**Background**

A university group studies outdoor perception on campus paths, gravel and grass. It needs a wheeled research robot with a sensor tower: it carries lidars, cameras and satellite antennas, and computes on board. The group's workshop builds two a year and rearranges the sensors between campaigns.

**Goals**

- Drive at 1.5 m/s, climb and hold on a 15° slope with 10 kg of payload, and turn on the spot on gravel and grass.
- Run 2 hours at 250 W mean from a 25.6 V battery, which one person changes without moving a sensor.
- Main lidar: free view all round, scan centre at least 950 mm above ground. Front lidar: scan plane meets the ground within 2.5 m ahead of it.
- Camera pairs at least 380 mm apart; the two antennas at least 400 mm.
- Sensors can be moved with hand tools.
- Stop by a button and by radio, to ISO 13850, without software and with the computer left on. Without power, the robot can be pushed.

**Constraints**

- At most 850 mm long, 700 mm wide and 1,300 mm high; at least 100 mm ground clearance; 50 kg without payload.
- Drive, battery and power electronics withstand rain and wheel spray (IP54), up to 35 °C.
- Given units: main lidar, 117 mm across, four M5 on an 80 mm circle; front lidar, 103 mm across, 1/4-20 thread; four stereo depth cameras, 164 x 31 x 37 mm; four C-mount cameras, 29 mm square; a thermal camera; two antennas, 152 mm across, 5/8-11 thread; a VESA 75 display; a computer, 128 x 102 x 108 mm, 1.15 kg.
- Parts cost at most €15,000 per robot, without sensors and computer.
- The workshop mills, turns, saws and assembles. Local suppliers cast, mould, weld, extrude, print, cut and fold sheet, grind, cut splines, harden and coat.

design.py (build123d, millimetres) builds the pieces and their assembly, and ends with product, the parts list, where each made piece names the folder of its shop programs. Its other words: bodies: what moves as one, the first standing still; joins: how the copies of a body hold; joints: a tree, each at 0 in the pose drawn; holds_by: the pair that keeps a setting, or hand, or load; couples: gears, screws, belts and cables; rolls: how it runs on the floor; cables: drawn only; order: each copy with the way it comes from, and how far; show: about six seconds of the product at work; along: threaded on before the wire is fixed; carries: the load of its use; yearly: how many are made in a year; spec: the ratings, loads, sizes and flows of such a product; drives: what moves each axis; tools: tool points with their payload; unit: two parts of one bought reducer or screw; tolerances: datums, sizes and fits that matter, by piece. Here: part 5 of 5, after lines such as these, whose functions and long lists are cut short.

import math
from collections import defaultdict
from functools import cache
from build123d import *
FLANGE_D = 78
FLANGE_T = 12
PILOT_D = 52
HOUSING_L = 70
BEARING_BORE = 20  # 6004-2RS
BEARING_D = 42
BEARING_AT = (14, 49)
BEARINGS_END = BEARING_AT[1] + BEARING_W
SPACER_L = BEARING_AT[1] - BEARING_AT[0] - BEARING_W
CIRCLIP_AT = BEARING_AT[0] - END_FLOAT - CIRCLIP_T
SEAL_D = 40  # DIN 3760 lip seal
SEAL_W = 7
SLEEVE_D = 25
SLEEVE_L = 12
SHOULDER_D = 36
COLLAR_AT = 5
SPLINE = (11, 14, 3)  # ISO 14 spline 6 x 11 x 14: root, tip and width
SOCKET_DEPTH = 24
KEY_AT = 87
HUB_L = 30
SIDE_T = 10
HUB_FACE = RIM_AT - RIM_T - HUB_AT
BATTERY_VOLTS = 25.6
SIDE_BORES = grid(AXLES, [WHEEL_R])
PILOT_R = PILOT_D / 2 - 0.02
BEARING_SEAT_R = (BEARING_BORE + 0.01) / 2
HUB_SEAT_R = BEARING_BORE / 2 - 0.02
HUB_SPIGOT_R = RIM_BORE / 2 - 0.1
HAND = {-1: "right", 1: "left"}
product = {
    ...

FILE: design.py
    "tolerances": {
        "Bearing housing": {"general": "ISO 2768-mK", "datums": [[FLANGE_D / 2 - 2, 0, FLANGE_T], [PILOT_R, 0, FLANGE_T + 2]],
                            "features": [{"at": [0, 0, BEARING_AT[1]], "d": BEARING_D, "size": "H7", "position": 0.04, "ra": 0.8},
                                         {"at": [0, 0, HOUSING_L - SEAL_W / 2], "d": SEAL_D, "size": "H8"},
                                         {"at": [PILOT_R, 0, FLANGE_T + 2], "size": "h7"},
                                         {"at": [SHOULDER_D / 2 + 1.5, 0, BEARINGS_END], "place": 0.05},
                                         {"at": [BEARING_D / 2 + 0.6, 0, CIRCLIP_AT], "place": 0.05}]},
        "Axle": {"general": "ISO 2768-mK", "datums": [[0, SLEEVE_D / 2 - 1, BEARING_AT[0]], [0, BEARING_SEAT_R, BEARING_AT[1]]],
                 "features": [{"at": [0, BEARING_SEAT_R, BEARING_AT[1]], "size": "js5", "ra": 0.4},
                              {"at": [0, HUB_SEAT_R, KEY_AT], "size": "h6"},
                              {"at": [0, -SPLINE[0] / 2, COLLAR_AT + SOCKET_DEPTH / 2], "size": "H7", "position": 0.04}]},
        "Inner spacer": {"general": "ISO 2768-mK", "datums": [[SLEEVE_D / 2 - 1, 0, 0]],
                         "features": [{"at": [SLEEVE_D / 2 - 1, 0, SPACER_L], "place": 0.05}]},
        "Seal sleeve": {"general": "ISO 2768-mK", "datums": [[SLEEVE_D / 2 - 1, 0, 0], [BEARING_BORE / 2, 0, SLEEVE_L / 2]],
                        "features": [{"at": [BEARING_BORE / 2, 0, SLEEVE_L / 2], "size": "H7"},
                                     {"at": [SLEEVE_D / 2, 0, SLEEVE_L / 2], "size": "h8", "position": 0.03, "ra": 0.4}]},
        "Hub": {"general": "ISO 2768-mK", "datums": [[0, HUB_SPIGOT_R + 5, HUB_FACE], [0, BEARING_BORE / 2, HUB_L / 2]],
                "features": [{"at": [0, BEARING_BORE / 2, HUB_L / 2], "size": "H7"}]},
        **{f"{hand.title()} side plate": {"general": "ISO 2768-mK",
                                          "features": [{"at": [-side * y, z, SIDE_T / 2], "d": PILOT_D, "size": "H7"}
                                                       for y, z in SIDE_BORES]} for side, hand in HAND.items()}},
    "carries": [{"on": ["Rear tray-1"], "newtons": 100}, {"on": ["Deck rail-1", "Deck rail-2"], "newtons": 100}],
    "spec": {"grams": 50000, "volts": BATTERY_VOLTS, "watts": 250, "run_hours": 2, "use": "outdoor"},
}
